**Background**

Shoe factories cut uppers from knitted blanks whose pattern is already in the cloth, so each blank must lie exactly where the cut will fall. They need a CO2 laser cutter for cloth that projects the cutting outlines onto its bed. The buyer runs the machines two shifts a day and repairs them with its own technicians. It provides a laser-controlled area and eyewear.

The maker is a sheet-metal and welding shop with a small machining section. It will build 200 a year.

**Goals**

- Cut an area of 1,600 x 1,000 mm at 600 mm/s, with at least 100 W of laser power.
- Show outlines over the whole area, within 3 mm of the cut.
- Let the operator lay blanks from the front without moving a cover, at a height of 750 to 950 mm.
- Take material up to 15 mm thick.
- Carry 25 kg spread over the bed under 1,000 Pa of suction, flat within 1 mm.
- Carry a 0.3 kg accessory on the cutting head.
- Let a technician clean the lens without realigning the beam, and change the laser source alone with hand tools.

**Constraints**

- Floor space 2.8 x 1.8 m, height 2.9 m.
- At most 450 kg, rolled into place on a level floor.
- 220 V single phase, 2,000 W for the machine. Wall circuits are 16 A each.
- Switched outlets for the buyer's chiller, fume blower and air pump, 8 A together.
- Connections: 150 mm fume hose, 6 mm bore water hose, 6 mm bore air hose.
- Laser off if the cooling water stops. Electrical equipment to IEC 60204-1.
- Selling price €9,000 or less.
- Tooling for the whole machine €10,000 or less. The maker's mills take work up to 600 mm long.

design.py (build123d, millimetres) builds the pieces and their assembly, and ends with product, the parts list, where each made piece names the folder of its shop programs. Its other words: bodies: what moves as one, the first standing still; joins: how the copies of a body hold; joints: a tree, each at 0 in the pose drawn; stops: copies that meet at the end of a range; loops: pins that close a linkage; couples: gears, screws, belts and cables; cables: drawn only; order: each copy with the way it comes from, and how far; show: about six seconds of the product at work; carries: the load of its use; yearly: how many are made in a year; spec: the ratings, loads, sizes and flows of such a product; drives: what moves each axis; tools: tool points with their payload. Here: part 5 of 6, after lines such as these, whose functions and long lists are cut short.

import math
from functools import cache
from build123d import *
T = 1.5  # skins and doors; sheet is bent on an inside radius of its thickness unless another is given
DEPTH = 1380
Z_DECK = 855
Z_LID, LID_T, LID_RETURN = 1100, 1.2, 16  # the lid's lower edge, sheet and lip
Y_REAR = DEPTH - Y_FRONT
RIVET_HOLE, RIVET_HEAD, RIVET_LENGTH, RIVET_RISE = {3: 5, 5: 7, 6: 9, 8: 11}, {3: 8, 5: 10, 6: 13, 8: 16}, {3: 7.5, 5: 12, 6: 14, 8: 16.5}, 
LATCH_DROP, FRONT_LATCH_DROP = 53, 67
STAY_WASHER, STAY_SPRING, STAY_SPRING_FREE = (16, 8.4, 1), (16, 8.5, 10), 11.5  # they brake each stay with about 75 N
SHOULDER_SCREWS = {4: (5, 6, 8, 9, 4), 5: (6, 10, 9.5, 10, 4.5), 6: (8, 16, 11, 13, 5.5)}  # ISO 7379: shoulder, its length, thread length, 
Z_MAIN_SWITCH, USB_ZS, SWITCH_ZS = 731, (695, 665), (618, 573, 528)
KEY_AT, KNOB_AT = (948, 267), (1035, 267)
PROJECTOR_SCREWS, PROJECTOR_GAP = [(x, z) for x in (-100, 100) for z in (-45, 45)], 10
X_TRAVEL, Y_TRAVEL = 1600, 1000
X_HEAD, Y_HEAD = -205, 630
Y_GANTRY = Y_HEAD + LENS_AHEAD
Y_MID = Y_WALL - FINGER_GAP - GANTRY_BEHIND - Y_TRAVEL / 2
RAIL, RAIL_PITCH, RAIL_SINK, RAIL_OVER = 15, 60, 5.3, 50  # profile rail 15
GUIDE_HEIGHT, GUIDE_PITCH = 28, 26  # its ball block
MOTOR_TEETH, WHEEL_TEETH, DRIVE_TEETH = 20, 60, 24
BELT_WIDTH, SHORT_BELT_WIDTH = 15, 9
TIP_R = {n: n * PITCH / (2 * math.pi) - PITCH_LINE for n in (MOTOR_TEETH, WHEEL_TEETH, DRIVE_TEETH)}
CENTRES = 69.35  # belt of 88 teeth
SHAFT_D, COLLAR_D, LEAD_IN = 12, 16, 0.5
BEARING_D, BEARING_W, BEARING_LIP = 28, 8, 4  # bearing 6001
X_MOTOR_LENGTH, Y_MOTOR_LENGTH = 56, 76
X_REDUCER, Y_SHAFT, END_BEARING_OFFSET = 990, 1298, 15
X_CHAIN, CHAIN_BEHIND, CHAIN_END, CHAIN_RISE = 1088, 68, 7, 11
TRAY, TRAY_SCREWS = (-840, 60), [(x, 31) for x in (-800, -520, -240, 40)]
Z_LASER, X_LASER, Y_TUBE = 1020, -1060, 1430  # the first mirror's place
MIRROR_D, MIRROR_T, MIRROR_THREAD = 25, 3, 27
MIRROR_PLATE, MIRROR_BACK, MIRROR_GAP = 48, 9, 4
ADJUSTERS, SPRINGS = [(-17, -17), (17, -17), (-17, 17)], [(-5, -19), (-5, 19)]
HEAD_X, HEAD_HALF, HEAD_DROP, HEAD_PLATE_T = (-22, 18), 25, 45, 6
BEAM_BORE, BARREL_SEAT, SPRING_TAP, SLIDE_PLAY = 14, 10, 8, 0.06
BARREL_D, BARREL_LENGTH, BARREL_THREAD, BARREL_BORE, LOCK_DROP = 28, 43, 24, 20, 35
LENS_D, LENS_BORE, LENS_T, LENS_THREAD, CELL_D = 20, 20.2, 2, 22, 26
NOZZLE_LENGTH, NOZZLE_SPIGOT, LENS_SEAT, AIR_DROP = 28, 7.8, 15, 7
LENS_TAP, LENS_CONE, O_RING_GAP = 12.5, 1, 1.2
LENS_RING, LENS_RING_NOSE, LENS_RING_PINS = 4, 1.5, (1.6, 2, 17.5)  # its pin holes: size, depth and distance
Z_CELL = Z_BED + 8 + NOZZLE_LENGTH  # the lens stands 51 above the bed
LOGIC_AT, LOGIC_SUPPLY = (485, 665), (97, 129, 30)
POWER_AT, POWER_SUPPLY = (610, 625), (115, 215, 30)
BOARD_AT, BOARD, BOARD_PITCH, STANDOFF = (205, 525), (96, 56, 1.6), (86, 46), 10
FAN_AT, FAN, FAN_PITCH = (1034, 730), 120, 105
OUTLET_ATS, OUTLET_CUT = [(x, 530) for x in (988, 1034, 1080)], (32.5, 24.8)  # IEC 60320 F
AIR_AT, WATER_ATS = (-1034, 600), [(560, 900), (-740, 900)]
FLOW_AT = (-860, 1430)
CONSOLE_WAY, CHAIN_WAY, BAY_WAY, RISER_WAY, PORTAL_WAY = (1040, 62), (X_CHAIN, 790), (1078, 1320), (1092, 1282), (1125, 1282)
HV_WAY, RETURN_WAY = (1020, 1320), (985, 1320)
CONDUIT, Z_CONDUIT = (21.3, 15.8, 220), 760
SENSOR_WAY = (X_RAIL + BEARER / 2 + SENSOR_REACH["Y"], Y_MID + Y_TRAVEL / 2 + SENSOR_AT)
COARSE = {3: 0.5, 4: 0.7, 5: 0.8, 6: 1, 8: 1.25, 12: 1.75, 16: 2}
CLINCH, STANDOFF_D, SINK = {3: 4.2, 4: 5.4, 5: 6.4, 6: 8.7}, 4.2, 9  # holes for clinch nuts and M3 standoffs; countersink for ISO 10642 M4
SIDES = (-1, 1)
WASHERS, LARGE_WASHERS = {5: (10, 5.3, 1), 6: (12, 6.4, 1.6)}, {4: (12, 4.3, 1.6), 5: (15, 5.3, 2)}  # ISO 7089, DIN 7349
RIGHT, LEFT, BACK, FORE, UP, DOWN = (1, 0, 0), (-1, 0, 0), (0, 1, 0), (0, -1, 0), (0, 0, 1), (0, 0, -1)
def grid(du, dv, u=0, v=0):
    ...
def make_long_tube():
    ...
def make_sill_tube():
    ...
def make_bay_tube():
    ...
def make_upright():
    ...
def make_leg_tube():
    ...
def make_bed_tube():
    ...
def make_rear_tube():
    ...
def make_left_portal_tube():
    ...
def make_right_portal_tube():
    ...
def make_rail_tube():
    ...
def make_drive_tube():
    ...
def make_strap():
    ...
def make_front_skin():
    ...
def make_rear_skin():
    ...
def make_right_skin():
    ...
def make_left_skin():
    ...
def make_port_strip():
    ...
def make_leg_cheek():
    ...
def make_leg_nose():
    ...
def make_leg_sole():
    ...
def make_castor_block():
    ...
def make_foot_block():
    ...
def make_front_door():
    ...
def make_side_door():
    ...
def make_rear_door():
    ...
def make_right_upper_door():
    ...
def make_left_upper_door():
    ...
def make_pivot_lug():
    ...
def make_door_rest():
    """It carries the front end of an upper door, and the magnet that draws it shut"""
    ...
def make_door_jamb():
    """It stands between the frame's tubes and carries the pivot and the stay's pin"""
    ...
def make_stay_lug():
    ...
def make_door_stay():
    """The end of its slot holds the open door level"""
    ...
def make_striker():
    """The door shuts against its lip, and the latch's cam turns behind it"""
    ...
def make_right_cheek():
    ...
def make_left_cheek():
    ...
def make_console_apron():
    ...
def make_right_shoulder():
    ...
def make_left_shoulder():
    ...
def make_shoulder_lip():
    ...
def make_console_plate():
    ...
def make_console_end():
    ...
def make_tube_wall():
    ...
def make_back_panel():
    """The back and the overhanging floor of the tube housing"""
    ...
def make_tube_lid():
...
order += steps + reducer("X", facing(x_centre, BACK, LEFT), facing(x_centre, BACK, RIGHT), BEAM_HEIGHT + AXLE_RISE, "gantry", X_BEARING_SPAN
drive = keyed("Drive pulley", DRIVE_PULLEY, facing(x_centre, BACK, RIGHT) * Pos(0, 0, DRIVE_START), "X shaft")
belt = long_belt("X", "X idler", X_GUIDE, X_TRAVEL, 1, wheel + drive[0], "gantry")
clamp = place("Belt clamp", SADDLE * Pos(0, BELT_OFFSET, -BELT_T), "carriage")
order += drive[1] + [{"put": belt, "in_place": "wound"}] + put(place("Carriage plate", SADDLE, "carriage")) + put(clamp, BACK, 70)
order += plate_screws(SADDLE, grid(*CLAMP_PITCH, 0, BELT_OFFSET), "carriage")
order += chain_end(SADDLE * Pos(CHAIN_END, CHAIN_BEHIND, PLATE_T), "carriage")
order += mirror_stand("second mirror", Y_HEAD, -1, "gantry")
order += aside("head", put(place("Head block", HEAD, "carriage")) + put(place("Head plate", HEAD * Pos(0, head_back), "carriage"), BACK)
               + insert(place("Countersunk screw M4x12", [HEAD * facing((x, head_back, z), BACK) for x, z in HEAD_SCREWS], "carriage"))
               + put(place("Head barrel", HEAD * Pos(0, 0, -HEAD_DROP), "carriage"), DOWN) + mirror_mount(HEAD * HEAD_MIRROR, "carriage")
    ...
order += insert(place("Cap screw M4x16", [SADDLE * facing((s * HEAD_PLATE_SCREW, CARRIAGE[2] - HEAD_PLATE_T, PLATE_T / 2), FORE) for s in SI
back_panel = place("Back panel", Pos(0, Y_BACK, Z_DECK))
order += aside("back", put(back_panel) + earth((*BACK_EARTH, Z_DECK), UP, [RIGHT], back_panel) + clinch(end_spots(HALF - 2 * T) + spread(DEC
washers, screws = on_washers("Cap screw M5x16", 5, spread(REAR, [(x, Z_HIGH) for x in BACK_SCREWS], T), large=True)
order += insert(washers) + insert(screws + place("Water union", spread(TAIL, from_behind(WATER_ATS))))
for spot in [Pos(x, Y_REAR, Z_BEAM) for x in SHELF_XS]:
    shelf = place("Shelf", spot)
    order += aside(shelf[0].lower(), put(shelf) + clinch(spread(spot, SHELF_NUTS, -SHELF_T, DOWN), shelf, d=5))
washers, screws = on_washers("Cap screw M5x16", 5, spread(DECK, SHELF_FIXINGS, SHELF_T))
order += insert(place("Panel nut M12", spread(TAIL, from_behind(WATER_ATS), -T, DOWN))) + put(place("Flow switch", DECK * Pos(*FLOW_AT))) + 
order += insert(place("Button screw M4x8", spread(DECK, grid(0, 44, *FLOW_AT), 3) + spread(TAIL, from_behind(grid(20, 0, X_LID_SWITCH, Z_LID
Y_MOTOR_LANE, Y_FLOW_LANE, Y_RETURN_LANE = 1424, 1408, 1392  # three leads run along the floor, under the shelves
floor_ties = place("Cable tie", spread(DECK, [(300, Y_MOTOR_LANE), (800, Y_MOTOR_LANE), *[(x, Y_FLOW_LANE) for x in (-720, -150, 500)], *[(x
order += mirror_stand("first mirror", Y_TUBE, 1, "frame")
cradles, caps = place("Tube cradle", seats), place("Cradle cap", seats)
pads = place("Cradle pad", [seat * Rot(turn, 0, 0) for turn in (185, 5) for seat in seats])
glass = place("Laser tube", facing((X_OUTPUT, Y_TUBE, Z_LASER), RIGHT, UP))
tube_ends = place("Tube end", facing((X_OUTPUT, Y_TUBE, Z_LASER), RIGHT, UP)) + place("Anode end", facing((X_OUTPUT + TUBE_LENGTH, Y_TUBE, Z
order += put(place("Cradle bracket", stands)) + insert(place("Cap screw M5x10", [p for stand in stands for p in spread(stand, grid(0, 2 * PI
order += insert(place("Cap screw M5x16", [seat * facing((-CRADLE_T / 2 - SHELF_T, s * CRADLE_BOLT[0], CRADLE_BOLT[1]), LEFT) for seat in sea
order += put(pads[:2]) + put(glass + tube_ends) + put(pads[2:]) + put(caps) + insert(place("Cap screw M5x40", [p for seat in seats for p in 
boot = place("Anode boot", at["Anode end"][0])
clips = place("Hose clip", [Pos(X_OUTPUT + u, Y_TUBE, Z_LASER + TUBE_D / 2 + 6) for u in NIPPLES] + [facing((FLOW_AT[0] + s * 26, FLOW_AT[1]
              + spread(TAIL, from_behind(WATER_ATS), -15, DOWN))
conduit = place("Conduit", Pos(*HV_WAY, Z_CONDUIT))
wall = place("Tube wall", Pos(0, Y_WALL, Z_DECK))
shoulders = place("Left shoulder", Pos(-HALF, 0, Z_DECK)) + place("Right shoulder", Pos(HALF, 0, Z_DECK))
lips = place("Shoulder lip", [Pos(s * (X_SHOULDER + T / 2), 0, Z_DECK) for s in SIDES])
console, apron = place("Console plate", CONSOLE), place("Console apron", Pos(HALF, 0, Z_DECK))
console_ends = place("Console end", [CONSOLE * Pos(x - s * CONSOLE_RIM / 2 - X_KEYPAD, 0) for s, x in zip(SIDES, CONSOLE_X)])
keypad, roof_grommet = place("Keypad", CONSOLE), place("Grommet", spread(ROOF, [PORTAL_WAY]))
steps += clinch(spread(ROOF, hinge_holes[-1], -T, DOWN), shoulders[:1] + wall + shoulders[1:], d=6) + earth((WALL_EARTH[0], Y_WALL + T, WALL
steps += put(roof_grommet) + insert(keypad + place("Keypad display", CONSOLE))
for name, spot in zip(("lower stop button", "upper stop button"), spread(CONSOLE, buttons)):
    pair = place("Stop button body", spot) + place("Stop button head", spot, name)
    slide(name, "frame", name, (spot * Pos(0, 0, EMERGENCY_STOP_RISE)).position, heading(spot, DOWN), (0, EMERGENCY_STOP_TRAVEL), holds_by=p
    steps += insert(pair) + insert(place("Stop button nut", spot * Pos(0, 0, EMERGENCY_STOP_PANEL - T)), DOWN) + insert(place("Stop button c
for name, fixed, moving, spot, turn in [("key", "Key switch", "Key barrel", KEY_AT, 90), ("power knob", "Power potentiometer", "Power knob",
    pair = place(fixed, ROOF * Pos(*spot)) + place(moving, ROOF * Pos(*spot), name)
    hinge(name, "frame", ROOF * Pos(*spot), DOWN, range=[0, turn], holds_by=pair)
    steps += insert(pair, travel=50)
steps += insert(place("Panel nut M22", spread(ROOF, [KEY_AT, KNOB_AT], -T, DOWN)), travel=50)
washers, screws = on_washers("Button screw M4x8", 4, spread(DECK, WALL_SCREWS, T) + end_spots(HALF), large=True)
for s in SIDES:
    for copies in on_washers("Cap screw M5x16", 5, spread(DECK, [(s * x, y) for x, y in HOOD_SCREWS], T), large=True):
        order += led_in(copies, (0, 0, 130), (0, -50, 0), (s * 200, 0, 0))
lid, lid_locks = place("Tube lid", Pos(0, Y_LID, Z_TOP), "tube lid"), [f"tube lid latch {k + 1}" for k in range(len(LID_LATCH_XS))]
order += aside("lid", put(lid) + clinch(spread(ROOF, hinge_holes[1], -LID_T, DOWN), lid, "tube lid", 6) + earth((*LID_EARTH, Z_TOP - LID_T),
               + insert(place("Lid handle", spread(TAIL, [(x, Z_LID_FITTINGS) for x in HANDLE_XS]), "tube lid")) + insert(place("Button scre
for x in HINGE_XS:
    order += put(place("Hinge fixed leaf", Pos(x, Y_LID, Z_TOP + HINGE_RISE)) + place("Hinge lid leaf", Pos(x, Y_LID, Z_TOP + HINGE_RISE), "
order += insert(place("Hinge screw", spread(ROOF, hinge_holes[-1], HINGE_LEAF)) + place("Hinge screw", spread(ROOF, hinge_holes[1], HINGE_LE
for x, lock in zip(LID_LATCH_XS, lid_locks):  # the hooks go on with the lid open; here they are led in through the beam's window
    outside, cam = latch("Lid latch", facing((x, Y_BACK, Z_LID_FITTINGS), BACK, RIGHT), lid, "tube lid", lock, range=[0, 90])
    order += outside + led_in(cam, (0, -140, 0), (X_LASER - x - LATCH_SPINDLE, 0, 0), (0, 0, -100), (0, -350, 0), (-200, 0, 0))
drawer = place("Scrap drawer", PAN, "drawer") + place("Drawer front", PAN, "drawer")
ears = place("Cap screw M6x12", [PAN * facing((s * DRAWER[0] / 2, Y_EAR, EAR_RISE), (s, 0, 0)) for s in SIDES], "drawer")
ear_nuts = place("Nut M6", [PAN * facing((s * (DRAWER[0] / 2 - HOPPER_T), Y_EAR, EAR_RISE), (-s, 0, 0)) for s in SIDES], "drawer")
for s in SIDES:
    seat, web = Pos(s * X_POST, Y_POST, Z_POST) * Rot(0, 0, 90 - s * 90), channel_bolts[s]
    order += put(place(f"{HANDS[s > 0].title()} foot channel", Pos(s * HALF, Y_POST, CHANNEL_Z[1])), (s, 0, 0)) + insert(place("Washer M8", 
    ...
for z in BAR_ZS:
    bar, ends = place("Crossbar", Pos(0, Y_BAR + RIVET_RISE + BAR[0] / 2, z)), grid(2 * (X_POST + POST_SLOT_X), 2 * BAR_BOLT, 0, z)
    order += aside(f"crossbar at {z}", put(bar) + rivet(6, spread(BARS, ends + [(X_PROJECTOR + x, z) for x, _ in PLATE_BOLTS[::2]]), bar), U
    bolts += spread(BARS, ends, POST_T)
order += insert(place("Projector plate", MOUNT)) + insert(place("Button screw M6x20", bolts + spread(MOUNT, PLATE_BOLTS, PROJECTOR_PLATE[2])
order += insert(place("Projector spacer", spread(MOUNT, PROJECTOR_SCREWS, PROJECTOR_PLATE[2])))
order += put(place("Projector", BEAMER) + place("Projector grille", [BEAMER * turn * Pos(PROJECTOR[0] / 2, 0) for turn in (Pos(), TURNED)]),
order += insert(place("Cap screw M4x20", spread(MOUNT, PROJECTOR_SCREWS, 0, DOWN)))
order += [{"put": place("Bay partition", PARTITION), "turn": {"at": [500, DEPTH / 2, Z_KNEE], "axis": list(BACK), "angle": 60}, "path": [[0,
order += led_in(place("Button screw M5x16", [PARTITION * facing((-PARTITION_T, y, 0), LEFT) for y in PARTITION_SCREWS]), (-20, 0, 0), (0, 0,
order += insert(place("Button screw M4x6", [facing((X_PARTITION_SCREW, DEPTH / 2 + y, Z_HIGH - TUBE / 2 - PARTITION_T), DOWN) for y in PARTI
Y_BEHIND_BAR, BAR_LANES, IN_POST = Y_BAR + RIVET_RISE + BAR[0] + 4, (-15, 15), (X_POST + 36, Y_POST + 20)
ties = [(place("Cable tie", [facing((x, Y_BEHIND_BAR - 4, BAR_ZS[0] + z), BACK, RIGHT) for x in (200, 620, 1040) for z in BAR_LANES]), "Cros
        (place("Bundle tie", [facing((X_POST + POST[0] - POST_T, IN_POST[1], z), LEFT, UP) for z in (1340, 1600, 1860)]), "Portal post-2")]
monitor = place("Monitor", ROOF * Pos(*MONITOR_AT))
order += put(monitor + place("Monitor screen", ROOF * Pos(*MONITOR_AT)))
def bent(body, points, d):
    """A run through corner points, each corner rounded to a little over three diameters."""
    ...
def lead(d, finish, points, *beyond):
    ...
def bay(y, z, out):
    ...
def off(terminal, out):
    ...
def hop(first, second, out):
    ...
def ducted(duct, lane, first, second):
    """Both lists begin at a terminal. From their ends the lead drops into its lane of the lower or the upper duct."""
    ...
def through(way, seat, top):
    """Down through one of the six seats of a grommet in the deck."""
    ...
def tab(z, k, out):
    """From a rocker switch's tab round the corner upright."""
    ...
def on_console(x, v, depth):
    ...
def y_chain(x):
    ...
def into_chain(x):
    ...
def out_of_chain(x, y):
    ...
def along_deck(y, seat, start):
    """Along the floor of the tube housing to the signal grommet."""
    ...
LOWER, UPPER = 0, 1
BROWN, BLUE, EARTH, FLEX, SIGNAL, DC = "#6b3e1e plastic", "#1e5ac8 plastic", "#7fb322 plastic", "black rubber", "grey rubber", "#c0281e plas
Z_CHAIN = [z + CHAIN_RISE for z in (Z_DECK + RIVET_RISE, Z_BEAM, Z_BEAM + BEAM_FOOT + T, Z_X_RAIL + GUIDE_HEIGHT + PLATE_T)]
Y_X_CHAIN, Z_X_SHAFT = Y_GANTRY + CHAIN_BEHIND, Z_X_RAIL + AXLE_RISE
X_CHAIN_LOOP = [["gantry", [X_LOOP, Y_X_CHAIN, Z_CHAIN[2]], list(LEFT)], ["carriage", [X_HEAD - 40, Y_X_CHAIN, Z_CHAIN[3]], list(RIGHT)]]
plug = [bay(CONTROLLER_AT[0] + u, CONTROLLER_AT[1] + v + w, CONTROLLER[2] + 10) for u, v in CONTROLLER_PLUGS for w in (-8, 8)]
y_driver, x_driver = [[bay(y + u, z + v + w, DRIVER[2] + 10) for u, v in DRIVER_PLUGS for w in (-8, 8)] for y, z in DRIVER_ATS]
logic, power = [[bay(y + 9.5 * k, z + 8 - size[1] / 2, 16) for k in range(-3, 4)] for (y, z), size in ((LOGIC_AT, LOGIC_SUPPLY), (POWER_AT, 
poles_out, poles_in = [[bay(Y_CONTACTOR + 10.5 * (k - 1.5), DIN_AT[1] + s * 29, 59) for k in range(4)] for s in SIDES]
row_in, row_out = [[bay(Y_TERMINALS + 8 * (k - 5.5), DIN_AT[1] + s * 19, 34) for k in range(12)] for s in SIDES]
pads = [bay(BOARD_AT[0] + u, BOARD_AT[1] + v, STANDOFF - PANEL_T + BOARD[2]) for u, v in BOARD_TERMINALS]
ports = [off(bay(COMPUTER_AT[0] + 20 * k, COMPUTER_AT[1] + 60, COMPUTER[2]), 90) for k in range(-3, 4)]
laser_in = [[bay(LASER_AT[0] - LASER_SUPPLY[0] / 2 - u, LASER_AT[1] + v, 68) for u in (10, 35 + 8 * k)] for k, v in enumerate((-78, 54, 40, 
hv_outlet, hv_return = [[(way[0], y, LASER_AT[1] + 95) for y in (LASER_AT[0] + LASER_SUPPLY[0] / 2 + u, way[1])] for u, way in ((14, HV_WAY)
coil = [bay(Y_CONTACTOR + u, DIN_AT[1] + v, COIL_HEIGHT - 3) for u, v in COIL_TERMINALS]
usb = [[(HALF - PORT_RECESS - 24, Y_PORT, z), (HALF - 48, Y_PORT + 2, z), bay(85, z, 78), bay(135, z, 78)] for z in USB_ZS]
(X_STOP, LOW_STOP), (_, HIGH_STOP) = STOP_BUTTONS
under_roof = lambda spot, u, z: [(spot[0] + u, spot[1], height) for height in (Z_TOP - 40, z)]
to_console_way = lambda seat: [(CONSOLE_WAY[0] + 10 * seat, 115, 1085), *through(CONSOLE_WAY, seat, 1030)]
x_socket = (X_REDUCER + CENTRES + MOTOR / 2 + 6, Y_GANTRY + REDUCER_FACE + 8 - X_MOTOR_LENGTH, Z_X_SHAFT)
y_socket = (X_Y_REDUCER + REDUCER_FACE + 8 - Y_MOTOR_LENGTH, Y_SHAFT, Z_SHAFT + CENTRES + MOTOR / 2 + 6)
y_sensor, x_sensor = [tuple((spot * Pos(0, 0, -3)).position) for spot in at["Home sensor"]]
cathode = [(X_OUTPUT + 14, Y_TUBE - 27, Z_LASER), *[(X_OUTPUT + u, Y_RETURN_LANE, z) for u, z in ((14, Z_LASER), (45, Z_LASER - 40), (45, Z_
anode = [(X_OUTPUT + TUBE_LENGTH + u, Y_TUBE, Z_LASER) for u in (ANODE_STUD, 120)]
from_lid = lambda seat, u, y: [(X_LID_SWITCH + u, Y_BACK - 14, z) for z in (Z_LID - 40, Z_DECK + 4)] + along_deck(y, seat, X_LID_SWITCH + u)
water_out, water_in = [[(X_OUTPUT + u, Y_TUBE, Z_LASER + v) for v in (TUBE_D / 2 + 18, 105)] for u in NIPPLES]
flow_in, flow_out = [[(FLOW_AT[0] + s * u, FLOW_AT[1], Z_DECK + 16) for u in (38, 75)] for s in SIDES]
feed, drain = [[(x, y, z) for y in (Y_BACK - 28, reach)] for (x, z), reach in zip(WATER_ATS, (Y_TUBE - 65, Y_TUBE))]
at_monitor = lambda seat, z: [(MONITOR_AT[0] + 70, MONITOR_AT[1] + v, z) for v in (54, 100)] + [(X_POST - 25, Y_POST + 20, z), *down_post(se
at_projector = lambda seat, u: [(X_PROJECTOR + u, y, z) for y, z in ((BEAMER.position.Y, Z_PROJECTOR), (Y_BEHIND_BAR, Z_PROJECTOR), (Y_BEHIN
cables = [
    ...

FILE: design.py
    *[lead(6, FLEX, ducted(LOWER, 9 + k, tab(z, 0, 85 + 7 * k), [(x, DEPTH - 26, height), (x, DEPTH - 58, height), bay(DEPTH - 66, height - 14, 72 + 40 * (k == 1) + 3 * k)]))
      for k, (z, (x, height)) in enumerate(zip(SWITCH_ZS, OUTLET_ATS))],  # outlets
    lead(6, FLEX, ducted(UPPER, 0, [*off(row_out[8], 90), bay(560, 590, 90)], at_monitor(0, 1400))),
    lead(6, FLEX, ducted(UPPER, 1, [*off(row_out[9], 80), bay(575, 580, 80)], at_projector(2, BAR_LANES[0]))),
    lead(5, DC, hop(power[4], x_driver[0], 115)),  # 48 V
    lead(5, DC, hop(power[6], y_driver[0], 122)),
    lead(3, DC, hop(logic[6], poles_in[2], 130)),  # 24 V through the contactor
    lead(3, DC, hop(poles_out[2], plug[6], 130)),  # to the controller,
    lead(3, BLUE, hop(logic[3], plug[7], 126)),  # with its 0 V
    lead(4, DC, hop(logic[4], pads[0], 136)),  # 24 V to the interlock board,
    lead(4, DC, hop(logic[6], ports[0][0], 55)),  # the computer
    lead(4, DC, ducted(LOWER, 12, off(logic[5], 50), [(FAN_AT[0] - 56, y, FAN_AT[1] - 40) for y in (DEPTH - T - 25, DEPTH - 85)])),  # and the fan, along the plate, clear of the door's stay
    lead(3, DC, ducted(UPPER, 0, off(logic[5], 58), [on_console(X_STOP + 5, LOW_STOP - v, 39) for v in (13, 35)] + through(CONSOLE_WAY, 2, 950))),  # stop loop
    lead(3, DC, [on_console(X_STOP + 5, v, 39) for v in (LOW_STOP + 13, HIGH_STOP - 13)]),
    lead(3, DC, [on_console(X_STOP + 5, HIGH_STOP + v, 39) for v in (13, 35)] + under_roof(KEY_AT, 5, 1110)[::-1]),
    lead(3, DC, ducted(UPPER, 1, under_roof(KEY_AT, 0, 1100) + to_console_way(1), [*off(poles_in[3], 105), bay(355, 600, 105)])),  # key on
    lead(3, DC, ducted(UPPER, 2, under_roof(KEY_AT, -5, 1090) + to_console_way(4), [*off(poles_out[3], 98), bay(360, 600, 98)])),  # key start
    lead(3, DC, ducted(UPPER, 13, [*off(poles_out[3], 116), bay(350, 600, 116)], from_lid(0, 0, 1446))),  # on through the lid switch
    lead(3, DC, ducted(UPPER, 14, [*off(coil[0], 70), bay(290, coil[0][2], 70)], from_lid(5, 8, 1452))),  # to the coil
    lead(3, BLUE, hop(coil[1], logic[3], 108)),
    lead(5, SIGNAL, hop(plug[10], y_driver[2], 112)),  # step and direction
    lead(5, SIGNAL, hop(plug[11], x_driver[3], 120)),
    lead(5, SIGNAL, [on_console(CONSOLE_WAY[0] - 4, 0, depth) for depth in (24, 44)] + through(CONSOLE_WAY, 0, 1000) + through(CONSOLE_WAY, 0, plug[5][2]) + off(plug[5], 70)[::-1]),  # keypad
    lead(4, SIGNAL, ducted(UPPER, 4, [*off(plug[8], 68), bay(272, 660, 68)], under_roof(KNOB_AT, 4, 1105) + to_console_way(5))),  # power, to the potentiometer
    lead(4, SIGNAL, ducted(UPPER, 3, under_roof(KNOB_AT, -4, 1095) + to_console_way(3), laser_in[1])),  # and from its wiper to the laser supply
    lead(4, SIGNAL, ducted(UPPER, 4, [*off(plug[9], 60), bay(280, 680, 60)], laser_in[2])),  # fire
    lead(4, SIGNAL, ducted(LOWER, 8, off(pads[3], 55), laser_in[3])),  # protection, to the laser supply
    lead(4, SIGNAL, hop(pads[4], plug[0], 72)),  # and to the controller
    lead(4, SIGNAL, usb[0] + off(plug[4], 78)[::-1]),  # memory stick
    lead(4, SIGNAL, ducted(UPPER, 5, [*usb[1], bay(140, USB_ZS[1], 120)], ports[1])),
    lead(5, SIGNAL, ducted(UPPER, 6, [*off(plug[3], 65), bay(195, 680, 65)], ports[2])),  # network
    lead(6, FLEX, ducted(UPPER, 5, ports[4], at_monitor(1, 1420))),  # video
    lead(6, FLEX, ducted(UPPER, 6, ports[6], at_projector(3, BAR_LANES[1]))),
    lead(4, SIGNAL, ducted(UPPER, 7, off(pads[1], 75), [(*FLOW_AT, Z_DECK + 40), (*FLOW_AT, Z_DECK + 60), (FLOW_AT[0] + 45, Y_FLOW_LANE, Z_DECK + 60), *along_deck(Y_FLOW_LANE, 3, FLOW_AT[0] + 45)])),
    lead(4, SIGNAL, ducted(UPPER, 8, off(pads[2], 75), from_lid(2, -8, 1440))),
    lead(6, FLEX, ducted(UPPER, 9, off(y_driver[1], 142), [y_socket, (*y_socket[:2], 1030), *[(y_socket[0], Y_REAR, z) for z in (1030, Z_DECK + 4)], *along_deck(Y_MOTOR_LANE, 1, y_socket[0])])),  # Y motor
    lead(4, SIGNAL, ducted(UPPER, 10, off(plug[2], 85), [y_sensor, (*SENSOR_WAY, 835), bay(SENSOR_WAY[1], 795, 70)])),
    lead(6, FLEX, ducted(UPPER, 11, off(x_driver[1], 142), into_chain(X_CHAIN + 3)[::-1]), y_chain(X_CHAIN + 3),  # X motor
         bent("gantry", [*out_of_chain(X_CHAIN + 3, 62), (1116, Y_GANTRY + 62, Z_X_SHAFT), (1116, *x_socket[1:]), x_socket], 6)),
    lead(4, SIGNAL, ducted(UPPER, 12, off(plug[1], 92), into_chain(X_CHAIN - 3)[::-1]), y_chain(X_CHAIN - 3),
         bent("gantry", [*out_of_chain(X_CHAIN - 3, 62), (x_sensor[0] + 50, Y_GANTRY + 62, Z_CHAIN[1]), (*x_sensor[:2], Z_CHAIN[1]), x_sensor], 4)),
    lead(5, "#d0301e rubber", [*hv_outlet, (*HV_WAY, Z_LASER), *anode[::-1]]),  # 40 kV silicone lead
    lead(3, FLEX, [*hv_return, (*RETURN_WAY, 875), (940, Y_RETURN_LANE, Z_DECK + 18), (905, Y_RETURN_LANE, Z_DECK + 4), *cathode[::-1]]),
    lead(9, "clear", feed + [(*feed[1][:2], water_in[1][2])] + water_in[::-1]),  # cooling water
    lead(9, "clear", water_out + [(flow_in[1][0], 1350, z) for z in (water_out[1][2], flow_in[1][2])] + flow_in[::-1]),
    lead(9, "clear", flow_out + drain[::-1]),
    lead(6, "#c8283c plastic", [(AIR_AT[0], DEPTH - 28, AIR_AT[1]), (AIR_AT[0], DEPTH - 100, AIR_AT[1]), (-X_CHAIN, CHAIN_WAY[1], AIR_AT[1]), *into_chain(-X_CHAIN)], y_chain(-X_CHAIN),  # air to the nozzle
         bent("gantry", [*out_of_chain(-X_CHAIN, 62), *[(x, Y_GANTRY + 42, z) for x, z in ((TRAY[0], Z_CHAIN[1]), (-100, Z_CHAIN[1]), (10, 967), (70, 967))], (70, Y_X_CHAIN, Z_CHAIN[2]), (CHAIN_END, Y_X_CHAIN, Z_CHAIN[2])], 6), X_CHAIN_LOOP,
         bent("carriage", [(X_HEAD + u, y, z) for u, y, z in ((CHAIN_END, Y_X_CHAIN, Z_CHAIN[3]), (64, Y_X_CHAIN, Z_CHAIN[3]), (40, Y_HEAD, Z_CHAIN[3]), (36, Y_HEAD, 985))], 6),
         [["lens", [X_HEAD + CELL_D / 2 + 12, Y_HEAD, Z_CELL - AIR_DROP + 21], list(DOWN)]]),
    # the three drag chains, each drawn as a sleeve round what it carries
    *[{"d": 14, "finish": "black plastic", "through": [["frame", [s * X_CHAIN, Y_MID + CHAIN_END, Z_CHAIN[0]], list(FORE)], *y_chain(s * X_CHAIN), ["gantry", [s * X_CHAIN, Y_GANTRY + CHAIN_END, Z_CHAIN[1]], list(BACK)]]} for s in SIDES],
    {"d": 14, "finish": "black plastic", "through": [["gantry", [CHAIN_END, Y_X_CHAIN, Z_CHAIN[2]], list(LEFT)], *X_CHAIN_LOOP, ["carriage", [X_HEAD + CHAIN_END, Y_X_CHAIN, Z_CHAIN[3]], list(RIGHT)]]},
]
WHITE, RED, ANODISED, ZINC, BLACK, GREY = "#e6e3da paint", "#e0281e paint", "black anodised aluminium", "zinc steel", "black plastic", "grey plastic"
S235, DC01, AL6061, AL6063 = "mild steel S235", "steel DC01", "aluminium 6061-T6", "aluminium 6063-T6"
Y_GUIDE_UNIT, X_GUIDE_UNIT = [f"profile rail and carriage 15, standard, {travel + 2 * RAIL_OVER} long, 11.4 kN" for travel in (Y_TRAVEL, X_TRAVEL)]
Y_STEPPER = "three-phase stepper motor NEMA 23, 57 x 76, 1.2 degrees, D shaft 8, 1.9 N m, 48 V 5.8 A"
X_STEPPER = "three-phase stepper motor NEMA 23, 57 x 56, 1.2 degrees, D shaft 8, 1.2 N m, 48 V 3.5 A"
Y_BELT_CENTRES = Y_SHAFT - Y_MID + idler_reach(Y_TRAVEL)
IDLER_UNIT = "toothed idler pulley HTD 3M, 24 teeth, 15 mm belt, on two ball bearings, bore 8"
TUBE_UNIT = "sealed CO2 laser tube 130 W, 80 x 1650, water cooled"
TABLE_UNIT = "steel honeycomb table 1700 x 1050 x 20 in an aluminium rim with two finger slots"
CASTOR_UNIT = "swivel castor 80 x 28, polyurethane, stem M12 x 20, 150 kg"
LATCH_UNIT, FRONT_LATCH_UNIT = [f"flush push-button cabinet latch 92 x 28 with pop-out handle, detent and key lock, cam {drop - 2}" for drop in (LATCH_DROP, FRONT_LATCH_DROP)]
LID_LATCH_UNIT = "flush push-button cabinet latch 92 x 28 with pop-out handle, detent and key lock, quarter turn, hook cam"
HINGE_UNIT = "torque hinge 60 x 60, 4 N m, for M6"  # three hold the lid's 9 N m even when a fifth weaker; it lifts by a handle with 83 N
KEY_UNIT = "panel key switch 22 mm, off, on and a sprung start, key free only at off, 2 NO, 250 V 5 A"
KNOB_UNIT = "panel potentiometer 22 mm with metal knob, 5k"
KEYPAD_UNIT = "laser controller keypad with display, 24 V 3 W"
STOP_UNIT = "emergency stop button 22 mm, 40 mm head, twist release, 2 NC"
ROCKER_UNIT = "rectangular rocker switch 31 x 25, cut-out 28.5 x 22, 2-pole, 16 A"
WHITE_ROCKER_UNIT = ROCKER_UNIT + ", white"
PROJECTOR_UNIT = "short-throw projector 1280 x 800, throw ratio 0.6, 220 V 260 W"
MONITOR_UNIT = "21 inch monitor on its stand, 220 V 25 W"


def made(folder, material, finish, **more):
    return {"folder": folder, "material": material, "finish": finish, **more}


def bought(name, material, finish, grams, **more):
    return {"bought": name, "material": material, "finish": finish, "grams": grams, **more}


def standard(name, finish=ZINC):
    return {"bought": name, "finish": finish}


def thread(male, d, start, end, pitch=None):
    return {"male": male, "d": d, "pitch": pitch or COARSE[d], "from": list(start), "to": list(end)}


def rivet_nut_unit(d, grams):
    return bought(f"steel blind rivet nut M{d}, head {RIVET_HEAD[d]} x {RIVET_RISE}", "steel", ZINC, grams, threads=[thread(False, d, (0, 0, d - RIVET_LENGTH[d]), (0, 0, -RIVET_LENGTH[d]))])


def shoulder_screw_unit(d, grams):
    shoulder, length, threaded = SHOULDER_SCREWS[d][:3]
    return bought(f"shoulder screw {shoulder} x {length}, M{d}, 12.9", "alloy steel 12.9", "blackened steel", grams, threads=[thread(True, d, (0, 0, 0), (0, 0, -threaded))])


def hub_thread(teeth, belt, bore, hub):
    z = set_screw_level(belt, hub)
    return [thread(False, 4, (bore / 2, 0, z), (hub / 2 or TIP_R[teeth] - 1, 0, z))]


BLOCK_THREADS = [thread(False, 4, (x, y, GUIDE_HEIGHT), (x, y, GUIDE_HEIGHT - 5)) for x, y in grid(GUIDE_PITCH, GUIDE_PITCH)]
BUTTON_THREAD = [thread(True, 22, (0, 0, 0), (0, 0, -16), 1.5)]


def belt_drive(axis, holding):
    """Belt pull from a third of the motor's holding torque at speed, and a half at the start; both belts together pass 90%."""
    pull = 0.9 * holding * WHEEL_TEETH / MOTOR_TEETH / (math.degrees(MM_PER_DEGREE) / 1000)
    return {"joint": axis, "by": [f"{axis} motor-1", f"{axis} motor rotor-1"], "rated": round(pull / 3), "peak": round(pull / 2), "speed": 600, "brake": False}


def go_to(x, y, seconds, **more):
    return {"move": {"X": x - X_HEAD, "Y": y - Y_HEAD}, "seconds": seconds, **more}


SHOE_UPPER = [(-110, -130), (-125, -20), (-85, 90), (0, 140), (85, 90), (125, -20), (110, -130), (40, -120), (0, 10), (-40, -120), (-110, -130)]


def cut_upper(x, y, seconds):
    (u0, v0), rest = SHOE_UPPER[0], SHOE_UPPER[1:]
    return [go_to(x + u0, y + v0, seconds), *[go_to(x + u, y + v, 0.22, steady=True) for u, v in rest]]


if __name__ == "__main__":
    assembly = Compound(children=[
        *[spot * make_long_tube() for spot in at["Long tube"]],  # Long tube
        *[spot * make_rear_tube() for spot in at["Rear tube"]],  # Rear tube
        *[spot * make_sill_tube() for spot in at["Sill tube"]],  # Sill tube
        *[spot * make_bay_tube() for spot in at["Bay tube"]],  # Bay tube
        *[spot * make_left_portal_tube() for spot in at["Left portal tube"]],  # Left portal tube
        *[spot * make_right_portal_tube() for spot in at["Right portal tube"]],  # Right portal tube
        *[spot * make_rail_tube() for spot in at["Rail tube"]],  # Rail tube
        *[spot * make_upright() for spot in at["Upright"]],  # Upright
        *[spot * make_leg_tube() for spot in at["Leg tube"]],  # Leg tube
        *[spot * make_bed_tube() for spot in at["Bed tube"]],  # Bed tube
        *[spot * make_drive_tube() for spot in at["Drive tube"]],  # Drive tube
        *[spot * make_strap() for spot in at["Plate strap"]],  # Plate strap
        *[spot * make_trough() for spot in at["Trough"]],  # Trough
        *[spot * make_hopper_side() for spot in at["Hopper side"]],  # Hopper side
        *[spot * make_hopper_front() for spot in at["Hopper front"]],  # Hopper front
        *[spot * make_hopper_rear() for spot in at["Hopper rear"]],  # Hopper rear
        *[spot * make_notched_bar() for spot in at["Notched bar"]],  # Notched bar
        *[spot * make_table_pad() for spot in at["Table pad"]],  # Table pad
        *[spot * make_duct() for spot in at["Exhaust duct"]],  # Exhaust duct
        *[spot * make_front_skin() for spot in at["Front skin"]],  # Front skin

        *[spot * make_rear_skin() for spot in at["Rear skin"]],  # Rear skin
        *[spot * make_left_skin() for spot in at["Left skin"]],  # Left skin
        *[spot * make_right_skin() for spot in at["Right skin"]],  # Right skin
        *[spot * make_leg_sole() for spot in at["Leg sole"]],  # Leg sole
        *[spot * make_castor_block() for spot in at["Castor block"]],  # Castor block
        *[spot * make_foot_block() for spot in at["Foot block"]],  # Foot block
        *[spot * make_leg_nose() for spot in at["Leg nose"]],  # Leg nose
        *[spot * make_leg_cheek() for spot in at["Leg cheek"]],  # Leg cheek
        *[spot * make_left_cheek() for spot in at["Left cheek"]],  # Left cheek
        *[spot * make_right_cheek() for spot in at["Right cheek"]],  # Right cheek
        *[spot * make_left_shoulder() for spot in at["Left shoulder"]],  # Left shoulder
        *[spot * make_right_shoulder() for spot in at["Right shoulder"]],  # Right shoulder
        *[spot * make_shoulder_lip() for spot in at["Shoulder lip"]],  # Shoulder lip
        *[spot * make_console_apron() for spot in at["Console apron"]],  # Console apron
        *[spot * make_console_plate() for spot in at["Console plate"]],  # Console plate
        *[spot * make_console_end() for spot in at["Console end"]],  # Console end
        *[spot * make_tube_wall() for spot in at["Tube wall"]],  # Tube wall
        *[spot * make_back_panel() for spot in at["Back panel"]],  # Back panel
        *[spot * make_shelf() for spot in at["Shelf"]],  # Shelf
        *[spot * make_tube_lid() for spot in at["Tube lid"]],  # Tube lid
        *[spot * make_front_door() for spot in at["Front door"]],  # Front door
        *[spot * make_side_door() for spot in at["Side door"]],  # Side door
        *[spot * make_rear_door() for spot in at["Rear door"]],  # Rear door
        *[spot * make_left_upper_door() for spot in at["Left upper door"]],  # Left upper door
        *[spot * make_right_upper_door() for spot in at["Right upper door"]],  # Right upper door
        *[spot * make_pivot_lug() for spot in at["Pivot lug"]],  # Pivot lug
        *[spot * make_door_rest() for spot in at["Door rest"]],  # Door rest
        *[spot * make_door_jamb() for spot in at["Door jamb"]],  # Door jamb
        *[spot * make_stay_lug() for spot in at["Stay lug"]],  # Stay lug
        *[spot * make_door_stay() for spot in at["Door stay"]],  # Door stay
        *[spot * make_striker() for spot in at["Striker"]],  # Striker
        *[spot * make_port_strip() for spot in at["Port strip"]],  # Port strip
        *[spot * make_drawer() for spot in at["Scrap drawer"]],  # Scrap drawer
        *[spot * make_drawer_front() for spot in at["Drawer front"]],  # Drawer front
        *[spot * make_table_slat() for spot in at["Table slat"]],  # Table slat
        *[spot * make_left_channel() for spot in at["Left foot channel"]],  # Left foot channel
        *[spot * make_right_channel() for spot in at["Right foot channel"]],  # Right foot channel
        *[spot * make_post_shoe() for spot in at["Post shoe"]],  # Post shoe
        *[spot * make_post() for spot in at["Portal post"]],  # Portal post
        *[spot * make_gusset() for spot in at["Gusset"]],  # Gusset
        *[spot * make_crossbar() for spot in at["Crossbar"]],  # Crossbar
        *[spot * make_projector_plate() for spot in at["Projector plate"]],  # Projector plate
        *[spot * make_bearer() for spot in at["Rail bearer"]],  # Rail bearer
        *[spot * make_bearer_shim() for spot in at["Bearer shim"]],  # Bearer shim
        *[spot * make_gantry_beam() for spot in at["Gantry beam"]],  # Gantry beam
        *[spot * make_idler_block() for spot in at["Idler block"]],  # Idler block
        *[spot * make_tension_block() for spot in at["Tension block"]],  # Tension block
        *[spot * make_stop_block() for spot in at["Stop block"]],  # Stop block
        *[spot * make_sensor_bracket() for spot in at["Sensor bracket"]],  # Sensor bracket
        *[spot * make_x_sensor_bracket() for spot in at["X sensor bracket"]],  # X sensor bracket
        *[spot * make_left_end_plate() for spot in at["Left end plate"]],  # Left end plate
        *[spot * make_right_end_plate() for spot in at["Right end plate"]],  # Right end plate
        *[spot * make_carriage_plate() for spot in at["Carriage plate"]],  # Carriage plate
        *[spot * make_belt_clamp() for spot in at["Belt clamp"]],  # Belt clamp
        *[spot * make_chain_tray() for spot in at["Chain tray"]],  # Chain tray
        *[spot * make_x_reducer_housing() for spot in at["X reducer housing"]],  # X reducer housing
        *[spot * make_y_reducer_housing() for spot in at["Y reducer housing"]],  # Y reducer housing
        *[spot * make_end_bearing_housing() for spot in at["End bearing housing"]],  # End bearing housing
        *[spot * make_bearing_cover() for spot in at["Bearing cover"]],  # Bearing cover
        *[spot * make_idler_guard() for spot in at["Idler guard"]],  # Idler guard
        *[spot * make_reducer_guard() for spot in at["Reducer guard"]],  # Reducer guard
        *[spot * make_motor_plate() for spot in at["Motor plate"]],  # Motor plate
        *[spot * make_x_shaft() for spot in at["X shaft"]],  # X shaft
        *[spot * make_y_shaft() for spot in at["Y shaft"]],  # Y shaft
        *[spot * make_cross_shaft() for spot in at["Cross shaft"]],  # Cross shaft
        *[spot * make_shaft_spacer() for spot in at["Shaft spacer"]],  # Shaft spacer
        *[spot * make_inner_spacer() for spot in at["Inner spacer"]],  # Inner spacer
        *[spot * make_outer_spacer() for spot in at["Outer spacer"]],  # Outer spacer
        *[spot * make_idler_spacer() for spot in at["Idler spacer"]],  # Idler spacer
        *[spot * make_mirror_plate() for spot in at["Mirror plate"]],  # Mirror plate
        *[spot * make_mirror_ring() for spot in at["Mirror ring"]],  # Mirror ring
        *[spot * make_mirror_spring() for spot in at["Mirror spring"]],  # Mirror spring
        *[spot * make_mirror_frame() for spot in at["Mirror frame"]],  # Mirror frame
        *[spot * make_mirror_pillar() for spot in at["Mirror pillar"]],  # Mirror pillar
        *[spot * make_cradle_bracket() for spot in at["Cradle bracket"]],  # Cradle bracket
        *[spot * make_cradle() for spot in at["Tube cradle"]],  # Tube cradle
        *[spot * make_cradle_cap() for spot in at["Cradle cap"]],  # Cradle cap
        *[spot * make_cradle_pad() for spot in at["Cradle pad"]],  # Cradle pad
        *[spot * make_head_plate() for spot in at["Head plate"]],  # Head plate
        *[spot * make_head_block() for spot in at["Head block"]],  # Head block
        *[spot * make_barrel() for spot in at["Head barrel"]],  # Head barrel
        *[spot * make_lens_tube() for spot in at["Lens tube"]],  # Lens tube
        *[spot * make_lens_ring() for spot in at["Lens ring"]],  # Lens ring
        *[spot * make_nozzle() for spot in at["Nozzle"]],  # Nozzle
        *[spot * make_electrical_plate() for spot in at["Electrical plate"]],  # Electrical plate
        *[spot * make_partition() for spot in at["Bay partition"]],  # Bay partition
        *[spot * make_interlock_board() for spot in at["Interlock board"]],  # Interlock board
        *[spot * profile_rail(Y_TRAVEL) for spot in at["Y rail"]],  # Y rail
        *[spot * make_ball_block() for spot in at["Y ball block"]],  # Y ball block
        *[spot * profile_rail(X_TRAVEL) for spot in at["X rail"]],  # X rail
        *[spot * make_ball_block() for spot in at["X ball block"]],  # X ball block
        *[spot * stepper_body(Y_MOTOR_LENGTH) for spot in at["Y motor"]],  # Y motor
        *[spot * stepper_rotor(Y_MOTOR_LENGTH) for spot in at["Y motor rotor"]],  # Y motor rotor
        *[spot * stepper_body(X_MOTOR_LENGTH) for spot in at["X motor"]],  # X motor
        *[spot * stepper_rotor(X_MOTOR_LENGTH) for spot in at["X motor rotor"]],  # X motor rotor
        *[spot * pulley(*MOTOR_PULLEY) for spot in at["Motor pulley"]],  # Motor pulley
        *[spot * pulley(*REDUCER_PULLEY) for spot in at["Reducer pulley"]],  # Reducer pulley
        *[spot * pulley(*DRIVE_PULLEY) for spot in at["Drive pulley"]],  # Drive pulley
        *[spot * make_idler_wheel() for spot in at["Idler wheel"]],  # Idler wheel
        *[spot * make_idler_hub() for spot in at["Idler hub"]],  # Idler hub
        *[spot * timing_belt(WHEEL_TEETH, MOTOR_TEETH, CENTRES, SHORT_BELT_WIDTH) for spot in at["Reducer belt"]],  # Reducer belt
        *[spot * timing_belt(DRIVE_TEETH, DRIVE_TEETH, Y_BELT_CENTRES, BELT_WIDTH) for spot in at["Y belt"]],  # Y belt
        *[spot * timing_belt(DRIVE_TEETH, DRIVE_TEETH, X_REDUCER + idler_reach(X_TRAVEL), BELT_WIDTH) for spot in at["X belt"]],  # X belt
        *[spot * sleeve(BEARING_D, 17.7, BEARING_W) for spot in at["Bearing outer ring"]],  # Bearing outer ring
        *[spot * sleeve(17.1, SHAFT_D, BEARING_W) for spot in at["Bearing inner ring"]],  # Bearing inner ring
        *[spot * make_coupling() for spot in at["Coupling"]],  # Coupling
        *[spot * make_buffer() for spot in at["Buffer"]],  # Buffer
        *[spot * make_home_sensor() for spot in at["Home sensor"]],  # Home sensor
        *[spot * make_chain_end() for spot in at["Chain end link"]],  # Chain end link
        *[spot * make_mirror() for spot in at["Mirror"]],  # Mirror
        *[spot * make_lens() for spot in at["Lens"]],  # Lens
        *[spot * make_lens_o_ring() for spot in at["Lens O-ring"]],  # Lens O-ring
        *[spot * thumb_screw(20, 10) for spot in at["Adjuster screw"]],  # Adjuster screw
        *[spot * thumb_screw(10, 12) for spot in at["Focus screw"]],  # Focus screw
        *[spot * make_air_elbow() for spot in at["Air elbow"]],  # Air elbow
        *[spot * make_laser_tube() for spot in at["Laser tube"]],  # Laser tube
        *[spot * make_tube_end() for spot in at["Tube end"]],  # Tube end
        *[spot * make_anode_end() for spot in at["Anode end"]],  # Anode end
        *[spot * make_flow_switch() for spot in at["Flow switch"]],  # Flow switch
        *[spot * make_lid_switch() for spot in at["Lid switch"]],  # Lid switch
        *[spot * bulkhead(False) for spot in at["Water union"]],  # Water union
        *[spot * bulkhead(True) for spot in at["Air union"]],  # Air union
        *[spot * make_hose_clip() for spot in at["Hose clip"]],  # Hose clip
        *[spot * make_anode_boot() for spot in at["Anode boot"]],  # Anode boot
        *[spot * sleeve(*CONDUIT) for spot in at["Conduit"]],  # Conduit
        *[spot * cable_tie(6.2, 4) for spot in at["Cable tie"]],  # Cable tie
        *[spot * cable_tie(18, 11) for spot in at["Bundle tie"]],  # Bundle tie
        *[spot * make_switch_plug() for spot in at["Switch plug"]],  # Switch plug
        *[spot * make_inlet_plug() for spot in at["Inlet plug"]],  # Inlet plug
        *[spot * make_honeycomb() for spot in at["Honeycomb"]],  # Honeycomb
        *[spot * make_honeycomb_rim() for spot in at["Honeycomb rim"]],  # Honeycomb rim
        *[spot * make_castor_fork() for spot in at["Castor fork"]],  # Castor fork
        *[spot * make_castor_stem() for spot in at["Castor stem"]],  # Castor stem
        *[spot * make_castor_hub() for spot in at["Castor hub"]],  # Castor hub
        *[spot * make_castor_tyre() for spot in at["Castor tyre"]],  # Castor tyre
        *[spot * make_levelling_foot() for spot in at["Levelling foot"]],  # Levelling foot
        *[spot * make_latch_case() for spot in at["Latch case"]],  # Latch case
        *[spot * make_latch_handle() for spot in at["Latch handle"]],  # Latch handle
        *[spot * latch_cam(LATCH_DROP) for spot in at["Latch cam"]],  # Latch cam
        *[spot * make_latch_case() for spot in at["Front latch case"]],  # Front latch case
        *[spot * make_latch_handle() for spot in at["Front latch handle"]],  # Front latch handle
        *[spot * latch_cam(FRONT_LATCH_DROP) for spot in at["Front latch cam"]],  # Front latch cam
        *[spot * make_latch_case(LID_T) for spot in at["Lid latch case"]],  # Lid latch case
        *[spot * make_latch_handle() for spot in at["Lid latch handle"]],  # Lid latch handle
        *[spot * make_hook_cam() for spot in at["Lid latch cam"]],  # Lid latch cam
        *[spot * make_lid_handle() for spot in at["Lid handle"]],  # Lid handle
        *[spot * make_door_magnet() for spot in at["Door magnet"]],  # Door magnet
        *[spot * make_door_peg() for spot in at["Door peg"]],  # Door peg
        *[spot * hinge_leaf(-1) for spot in at["Hinge fixed leaf"]],  # Hinge fixed leaf
        *[spot * hinge_leaf(1) for spot in at["Hinge lid leaf"]],  # Hinge lid leaf
        *[spot * make_grommet() for spot in at["Grommet"]],  # Grommet
        *[spot * make_keypad() for spot in at["Keypad"]],  # Keypad
        *[spot * make_keypad_display() for spot in at["Keypad display"]],  # Keypad display
        *[spot * make_emergency_stop_body() for spot in at["Stop button body"]],  # Stop button body
        *[spot * make_emergency_stop_head() for spot in at["Stop button head"]],  # Stop button head
        *[spot * make_emergency_stop_nut() for spot in at["Stop button nut"]],  # Stop button nut
        *[spot * make_emergency_stop_contacts() for spot in at["Stop button contacts"]],  # Stop button contacts
        *[spot * rotary_body(22) for spot in at["Key switch"]],  # Key switch
        *[spot * make_key_barrel() for spot in at["Key barrel"]],  # Key barrel
        *[spot * rotary_body(5) for spot in at["Power potentiometer"]],  # Power potentiometer
        *[spot * make_power_knob() for spot in at["Power knob"]],  # Power knob
        *[spot * make_rocker_switch_housing() for spot in at["Main switch housing"]],  # Main switch housing
        *[spot * make_rocker_switch_rocker() for spot in at["Main switch rocker"]],  # Main switch rocker
        *[spot * make_rocker_switch_housing() for spot in at["Outlet switch housing"]],  # Outlet switch housing
        *[spot * make_rocker_switch_rocker() for spot in at["Outlet switch rocker"]],  # Outlet switch rocker
        *[spot * make_usb_socket() for spot in at["USB socket"]],  # USB socket
        *[spot * make_mains_inlet() for spot in at["Mains inlet"]],  # Mains inlet
        *[spot * make_outlet() for spot in at["Auxiliary outlet"]],  # Auxiliary outlet
        *[spot * make_breaker() for spot in at["Breaker"]],  # Breaker
        *[spot * make_fan() for spot in at["Cabinet fan"]],  # Cabinet fan
        *[spot * make_controller() for spot in at["Motion controller"]],  # Motion controller
        *[spot * make_stepper_driver() for spot in at["Stepper driver"]],  # Stepper driver
        *[spot * make_terminal_plug() for spot in at["Terminal plug"]],  # Terminal plug
        *[spot * enclosed_supply(LOGIC_SUPPLY) for spot in at["Logic supply"]],  # Logic supply
        *[spot * enclosed_supply(POWER_SUPPLY) for spot in at["Motor supply"]],  # Motor supply
        *[spot * make_laser_supply() for spot in at["Laser supply"]],  # Laser supply
        *[spot * make_computer() for spot in at["Computer"]],  # Computer
        *[spot * make_din_rail() for spot in at["DIN rail"]],  # DIN rail
        *[spot * make_contactor() for spot in at["Contactor"]],  # Contactor
        *[spot * make_branch_breaker() for spot in at["Outlet breaker"]],  # Outlet breaker
        *[spot * make_branch_breaker() for spot in at["Control breaker"]],  # Control breaker
        *[spot * make_terminal_row() for spot in at["Terminal row"]],  # Terminal row
        *[spot * make_trunking() for spot in at["Trunking"]],  # Trunking
        *[spot * make_projector() for spot in at["Projector"]],  # Projector
        *[spot * make_projector_grille() for spot in at["Projector grille"]],  # Projector grille
        *[spot * make_monitor() for spot in at["Monitor"]],  # Monitor
        *[spot * make_monitor_screen() for spot in at["Monitor screen"]],  # Monitor screen
        *[spot * sleeve(10, 4.3, PROJECTOR_GAP) for spot in at["Projector spacer"]],  # Projector spacer
        *[spot * shoulder_screw(4) for spot in at["Stay screw"]],  # Stay screw
        *[spot * shoulder_screw(5) for spot in at["Pivot screw"]],  # Pivot screw
        *[spot * shoulder_screw(6) for spot in at["Jamb screw"]],  # Jamb screw
        *[spot * sleeve(*STAY_SPRING) for spot in at["Stay spring"]],  # Stay spring
        *[spot * sleeve(*STAY_WASHER) for spot in at["Stay washer"]],  # Stay washer
        *[spot * make_tension_screw() for spot in at["Tension screw"]],  # Tension screw
        *[spot * make_nylon_nut() for spot in at["Nylon nut M4"]],  # Nylon nut M4
        *[spot * make_guard_post() for spot in at["Guard post"]],  # Guard post
        *[spot * make_weld_stud() for spot in at["Weld stud"]],  # Weld stud
        *[spot * nut(12, 16, 4) for spot in at["Panel nut M12"]],  # Panel nut M12
        *[spot * nut(16, 20, 4) for spot in at["Panel nut M16"]],  # Panel nut M16
        *[spot * nut(22, 27, 6) for spot in at["Panel nut M22"]],  # Panel nut M22
        *[spot * nut(16) for spot in at["Lock nut M16"]],  # Lock nut M16
        *[spot * nut(8, 13, 4) for spot in at["Sensor nut"]],  # Sensor nut
        *[spot * nut(4, 7, 2.2) for spot in at["Adjuster nut"]],  # Adjuster nut
        *[spot * clinch_nut(3) for spot in at["Clinch nut M3"]],  # Clinch nut M3
        *[spot * clinch_nut(4) for spot in at["Clinch nut M4"]],  # Clinch nut M4
        *[spot * clinch_nut(5) for spot in at["Clinch nut M5"]],  # Clinch nut M5
        *[spot * clinch_nut(6) for spot in at["Clinch nut M6"]],  # Clinch nut M6
        *[spot * sleeve(STANDOFF_D, 3, STANDOFF) for spot in at["Standoff"]],  # Standoff
        *[spot * sleeve(*LARGE_WASHERS[4]) for spot in at["Large washer M4"]],  # Large washer M4
        *[spot * sleeve(*LARGE_WASHERS[5]) for spot in at["Large washer M5"]],  # Large washer M5
        *[spot * sleeve(*WASHERS[5]) for spot in at["Washer M5"]],  # Washer M5
        *[spot * sleeve(*WASHERS[6]) for spot in at["Washer M6"]],  # Washer M6
        *[spot * sleeve(16, 8.4, 1.6) for spot in at["Washer M8"]],  # Washer M8

        *[spot * set_screw(4) for spot in at["Set screw M4x4"]],  # Set screw M4x4
        *[spot * set_screw(5) for spot in at["Set screw M4x5"]],  # Set screw M4x5
        *[spot * rivet_nut(3) for spot in at["Rivet nut M3"]],  # Rivet nut M3
        *[spot * rivet_nut(5) for spot in at["Rivet nut M5"]],  # Rivet nut M5
        *[spot * rivet_nut(6) for spot in at["Rivet nut M6"]],  # Rivet nut M6
        *[spot * rivet_nut(8) for spot in at["Rivet nut M8"]],  # Rivet nut M8
        *[spot * make_earth_lug() for spot in at["Earth lug"]],  # Earth lug
        *[spot * sleeve(11, 6.4, 0.8) for spot in at["Earth lock washer"]],  # Earth lock washer
        *[spot * cap_screw(6, 16) for spot in at["Earth stud"]],  # Earth stud
        *[spot * countersunk_screw(6, 12) for spot in at["Hinge screw"]],  # Hinge screw
        *[spot * button_screw(4, 6) for spot in at["Button screw M4x6"]],  # Button screw M4x6
        *[spot * button_screw(4, 8) for spot in at["Button screw M4x8"]],  # Button screw M4x8
        *[spot * button_screw(4, 35) for spot in at["Button screw M4x35"]],  # Button screw M4x35
        *[spot * button_screw(5, 8) for spot in at["Button screw M5x8"]],  # Button screw M5x8
        *[spot * button_screw(5, 16) for spot in at["Button screw M5x16"]],  # Button screw M5x16
        *[spot * button_screw(6, 20) for spot in at["Button screw M6x20"]],  # Button screw M6x20
        *[spot * button_screw(8, 20) for spot in at["Button screw M8x20"]],  # Button screw M8x20
        *[spot * cap_screw(3, 6) for spot in at["Cap screw M3x6"]],  # Cap screw M3x6
        *[spot * cap_screw(3, 8) for spot in at["Cap screw M3x8"]],  # Cap screw M3x8
        *[spot * cap_screw(3, 12) for spot in at["Cap screw M3x12"]],  # Cap screw M3x12
        *[spot * cap_screw(3, 30) for spot in at["Cap screw M3x30"]],  # Cap screw M3x30
        *[spot * cap_screw(4, 8) for spot in at["Cap screw M4x8"]],  # Cap screw M4x8
        *[spot * cap_screw(4, 12) for spot in at["Cap screw M4x12"]],  # Cap screw M4x12
        *[spot * cap_screw(4, 16) for spot in at["Cap screw M4x16"]],  # Cap screw M4x16
        *[spot * cap_screw(4, 20) for spot in at["Cap screw M4x20"]],  # Cap screw M4x20
        *[spot * cap_screw(4, 25) for spot in at["Cap screw M4x25"]],  # Cap screw M4x25
        *[spot * cap_screw(4, 35) for spot in at["Cap screw M4x35"]],  # Cap screw M4x35
        *[spot * cap_screw(5, 10) for spot in at["Cap screw M5x10"]],  # Cap screw M5x10
        *[spot * cap_screw(5, 12) for spot in at["Cap screw M5x12"]],  # Cap screw M5x12
        *[spot * cap_screw(5, 16) for spot in at["Cap screw M5x16"]],  # Cap screw M5x16
        *[spot * cap_screw(5, 25) for spot in at["Cap screw M5x25"]],  # Cap screw M5x25
        *[spot * cap_screw(5, 40) for spot in at["Cap screw M5x40"]],  # Cap screw M5x40
        *[spot * cap_screw(5, 70) for spot in at["Cap screw M5x70"]],  # Cap screw M5x70
        *[spot * cap_screw(6, 12) for spot in at["Cap screw M6x12"]],  # Cap screw M6x12
        *[spot * cap_screw(8, 25) for spot in at["Cap screw M8x25"]],  # Cap screw M8x25
        *[spot * cap_screw(8, 60) for spot in at["Cap screw M8x60"]],  # Cap screw M8x60
        *[spot * countersunk_screw(4, 12) for spot in at["Countersunk screw M4x12"]],  # Countersunk screw M4x12
        *[spot * nut(6) for spot in at["Nut M6"]],  # Nut M6
        *[spot * nut(8) for spot in at["Nut M8"]],  # Nut M8
    ])

product = {
    "name": "CO2 cloth laser cutter 1600 x 1000 with projection positioning",
    "yearly": 200,
    "pieces": {
        "Long tube": made("long_tube", S235, WHITE),
        "Rear tube": made("rear_tube", S235, WHITE),
        "Sill tube": made("sill_tube", S235, WHITE),
        "Bay tube": made("bay_tube", S235, WHITE),
        "Left portal tube": made("left_portal_tube", S235, WHITE),
        "Right portal tube": made("right_portal_tube", S235, WHITE),
        "Rail tube": made("rail_tube", S235, WHITE),
        "Upright": made("upright", S235, WHITE),
        "Leg tube": made("leg_tube", S235, WHITE),
        "Bed tube": made("bed_tube", S235, WHITE),
        "Drive tube": made("drive_tube", S235, WHITE),
        "Plate strap": made("strap", S235, WHITE),
        "Trough": made("trough", DC01, WHITE),
        "Hopper side": made("hopper_side", DC01, WHITE),
        "Hopper front": made("hopper_front", DC01, WHITE),
        "Hopper rear": made("hopper_rear", DC01, WHITE),
        "Notched bar": made("notched_bar", S235, WHITE),
        "Table pad": made("table_pad", S235, WHITE),
        "Exhaust duct": made("duct", DC01, WHITE),
        "Front skin": made("front_skin", DC01, WHITE),
        "Rear skin": made("rear_skin", DC01, WHITE),
        "Left skin": made("left_skin", DC01, WHITE),
        "Right skin": made("right_skin", DC01, WHITE),
        "Leg sole": made("leg_sole", S235, WHITE),
        "Castor block": made("castor_block", S235, WHITE),
        "Foot block": made("foot_block", S235, WHITE),
        "Leg nose": made("leg_nose", DC01, WHITE),
        "Leg cheek": made("leg_cheek", DC01, WHITE),
        "Left cheek": made("left_cheek", DC01, WHITE),
        "Right cheek": made("right_cheek", DC01, WHITE),
        "Left shoulder": made("left_shoulder", DC01, WHITE),
        "Right shoulder": made("right_shoulder", DC01, WHITE),
        "Shoulder lip": made("shoulder_lip", DC01, WHITE),
        "Console apron": made("console_apron", DC01, WHITE),
        "Console plate": made("console_plate", DC01, WHITE),
        "Console end": made("console_end", S235, WHITE),
        "Tube wall": made("tube_wall", DC01, WHITE),
        "Back panel": made("back_panel", DC01, WHITE),
        "Shelf": made("shelf", S235, WHITE),
        "Tube lid": made("tube_lid", DC01, RED),
        "Front door": made("front_door", DC01, RED),
        "Side door": made("side_door", DC01, RED),
        "Rear door": made("rear_door", DC01, RED),
        "Left upper door": made("left_upper_door", DC01, RED),
        "Right upper door": made("right_upper_door", DC01, RED),
        "Pivot lug": made("pivot_lug", S235, WHITE),
        "Door rest": made("door_rest", S235, WHITE),
        "Door jamb": made("door_jamb", S235, WHITE),
        "Stay lug": made("stay_lug", S235, RED),
        "Door stay": made("door_stay", S235, ZINC),
        "Striker": made("striker", DC01, WHITE),
        "Port strip": made("port_strip", DC01, WHITE),
        "Scrap drawer": made("drawer", DC01, WHITE),
        "Drawer front": made("drawer_front", DC01, WHITE),
        "Table slat": made("table_slat", AL6063, ANODISED),
        "Left foot channel": made("left_channel", S235, WHITE),
        "Right foot channel": made("right_channel", S235, WHITE),
        "Post shoe": made("post_shoe", S235, WHITE),
        "Portal post": made("post", S235, WHITE),
        "Gusset": made("gusset", S235, WHITE),
        "Crossbar": made("crossbar", S235, WHITE),
        "Projector plate": made("projector_plate", S235, WHITE),
        "Rail bearer": made("bearer", AL6063, ANODISED),
        "Bearer shim": made("bearer_shim", DC01, ZINC),
        "Gantry beam": made("gantry_beam", AL6063, ANODISED),
        "Idler block": made("idler_block", AL6061, ANODISED),
        "Tension block": made("tension_block", AL6061, ANODISED),
        "Stop block": made("stop_block", AL6061, ANODISED),
        "Sensor bracket": made("sensor_bracket", S235, ZINC),
        "X sensor bracket": made("x_sensor_bracket", S235, ZINC),
        "Left end plate": made("left_end_plate", AL6061, ANODISED),
        "Right end plate": made("right_end_plate", AL6061, ANODISED),
        "Carriage plate": made("carriage_plate", AL6061, ANODISED),
        "Belt clamp": made("belt_clamp", AL6061, ANODISED),
        "Chain tray": made("chain_tray", DC01, "black paint"),
        "X reducer housing": made("x_reducer_housing", AL6061, ANODISED),
        "Y reducer housing": made("y_reducer_housing", AL6061, ANODISED),
        "End bearing housing": made("end_bearing_housing", AL6061, ANODISED),
        "Bearing cover": made("bearing_cover", DC01, ZINC),
        "Idler guard": made("idler_guard", DC01, ZINC),
        "Reducer guard": made("reducer_guard", DC01, ZINC),
        "Motor plate": made("motor_plate", AL6061, ANODISED),
        "X shaft": made("x_shaft", "steel C45", "steel"),
        "Y shaft": made("y_shaft", "steel C45", "steel"),
        "Cross shaft": made("cross_shaft", "hardened shaft steel", "ground steel"),
        "Shaft spacer": made("shaft_spacer", AL6061, "aluminium"),
        "Inner spacer": made("inner_spacer", AL6061, "aluminium"),
        "Outer spacer": made("outer_spacer", AL6061, "aluminium"),
        "Idler spacer": made("idler_spacer", AL6061, "aluminium"),
        "Mirror plate": made("mirror_plate", AL6061, ANODISED, threads=[thread(False, MIRROR_THREAD, (0, 0, MIRROR_BACK), (0, 0, 2.5), 1), *[thread(False, 4, (x, y, -1), (x, y, MIRROR_BACK)) for x, y in ADJUSTERS]]),
        "Mirror ring": made("mirror_ring", "brass C360", "brass", threads=[thread(True, MIRROR_THREAD, (0, 0, 0), (0, 0, 6), 1)]),
        "Mirror spring": made("mirror_spring", "stainless steel 304", "stainless steel"),
        "Mirror frame": made("mirror_frame", AL6061, ANODISED),
        "Mirror pillar": made("mirror_pillar", AL6061, ANODISED),
        "Cradle bracket": made("cradle_bracket", S235, ZINC),
        "Tube cradle": made("cradle", AL6061, ANODISED),
        "Cradle cap": made("cradle_cap", AL6061, ANODISED),
        "Cradle pad": made("cradle_pad", "rubber EPDM", "black rubber"),
        "Head plate": made("head_plate", AL6061, ANODISED),
        "Head block": made("head_block", AL6061, ANODISED, threads=[thread(False, BARREL_THREAD, (0, 0, -HEAD_DROP), (0, 0, BARREL_SEAT - HEAD_DROP), 1)]),
        "Head barrel": made("barrel", AL6061, ANODISED, threads=[thread(True, BARREL_THREAD, (0, 0, 2), (0, 0, 9), 1)]),
        "Lens tube": made("lens_tube", AL6061, ANODISED, threads=[thread(False, LENS_THREAD, (0, 0, 0), (0, 0, LENS_TAP), 1)]),
        "Lens ring": made("lens_ring", "brass C360", "brass", threads=[thread(True, LENS_THREAD, (0, 0, 0), (0, 0, LENS_RING), 1)]),
        "Nozzle": made("nozzle", AL6061, ANODISED, threads=[thread(True, LENS_THREAD, (0, 0, 2), (0, 0, NOZZLE_SPIGOT - 1.2), 1)]),
        "Electrical plate": made("electrical_plate", "galvanised steel DX51D", ZINC),
        "Bay partition": made("partition", "galvanised steel DX51D", ZINC),
        "Interlock board": made("interlock_board", "FR4", "green plastic"),
        "Y rail": bought(Y_GUIDE_UNIT, "bearing steel", "ground steel", 1595),
        "Y ball block": bought(Y_GUIDE_UNIT, "bearing steel", "ground steel", 180, threads=BLOCK_THREADS),
        "X rail": bought(X_GUIDE_UNIT, "bearing steel", "ground steel", 2465),
        "X ball block": bought(X_GUIDE_UNIT, "bearing steel", "ground steel", 180, threads=BLOCK_THREADS),
        "Y motor": bought(Y_STEPPER, "laminated steel", "black paint", 800),
        "Y motor rotor": bought(Y_STEPPER, "steel", "ground steel", 300),
        "X motor": bought(X_STEPPER, "laminated steel", "black paint", 550),
        "X motor rotor": bought(X_STEPPER, "steel", "ground steel", 200),
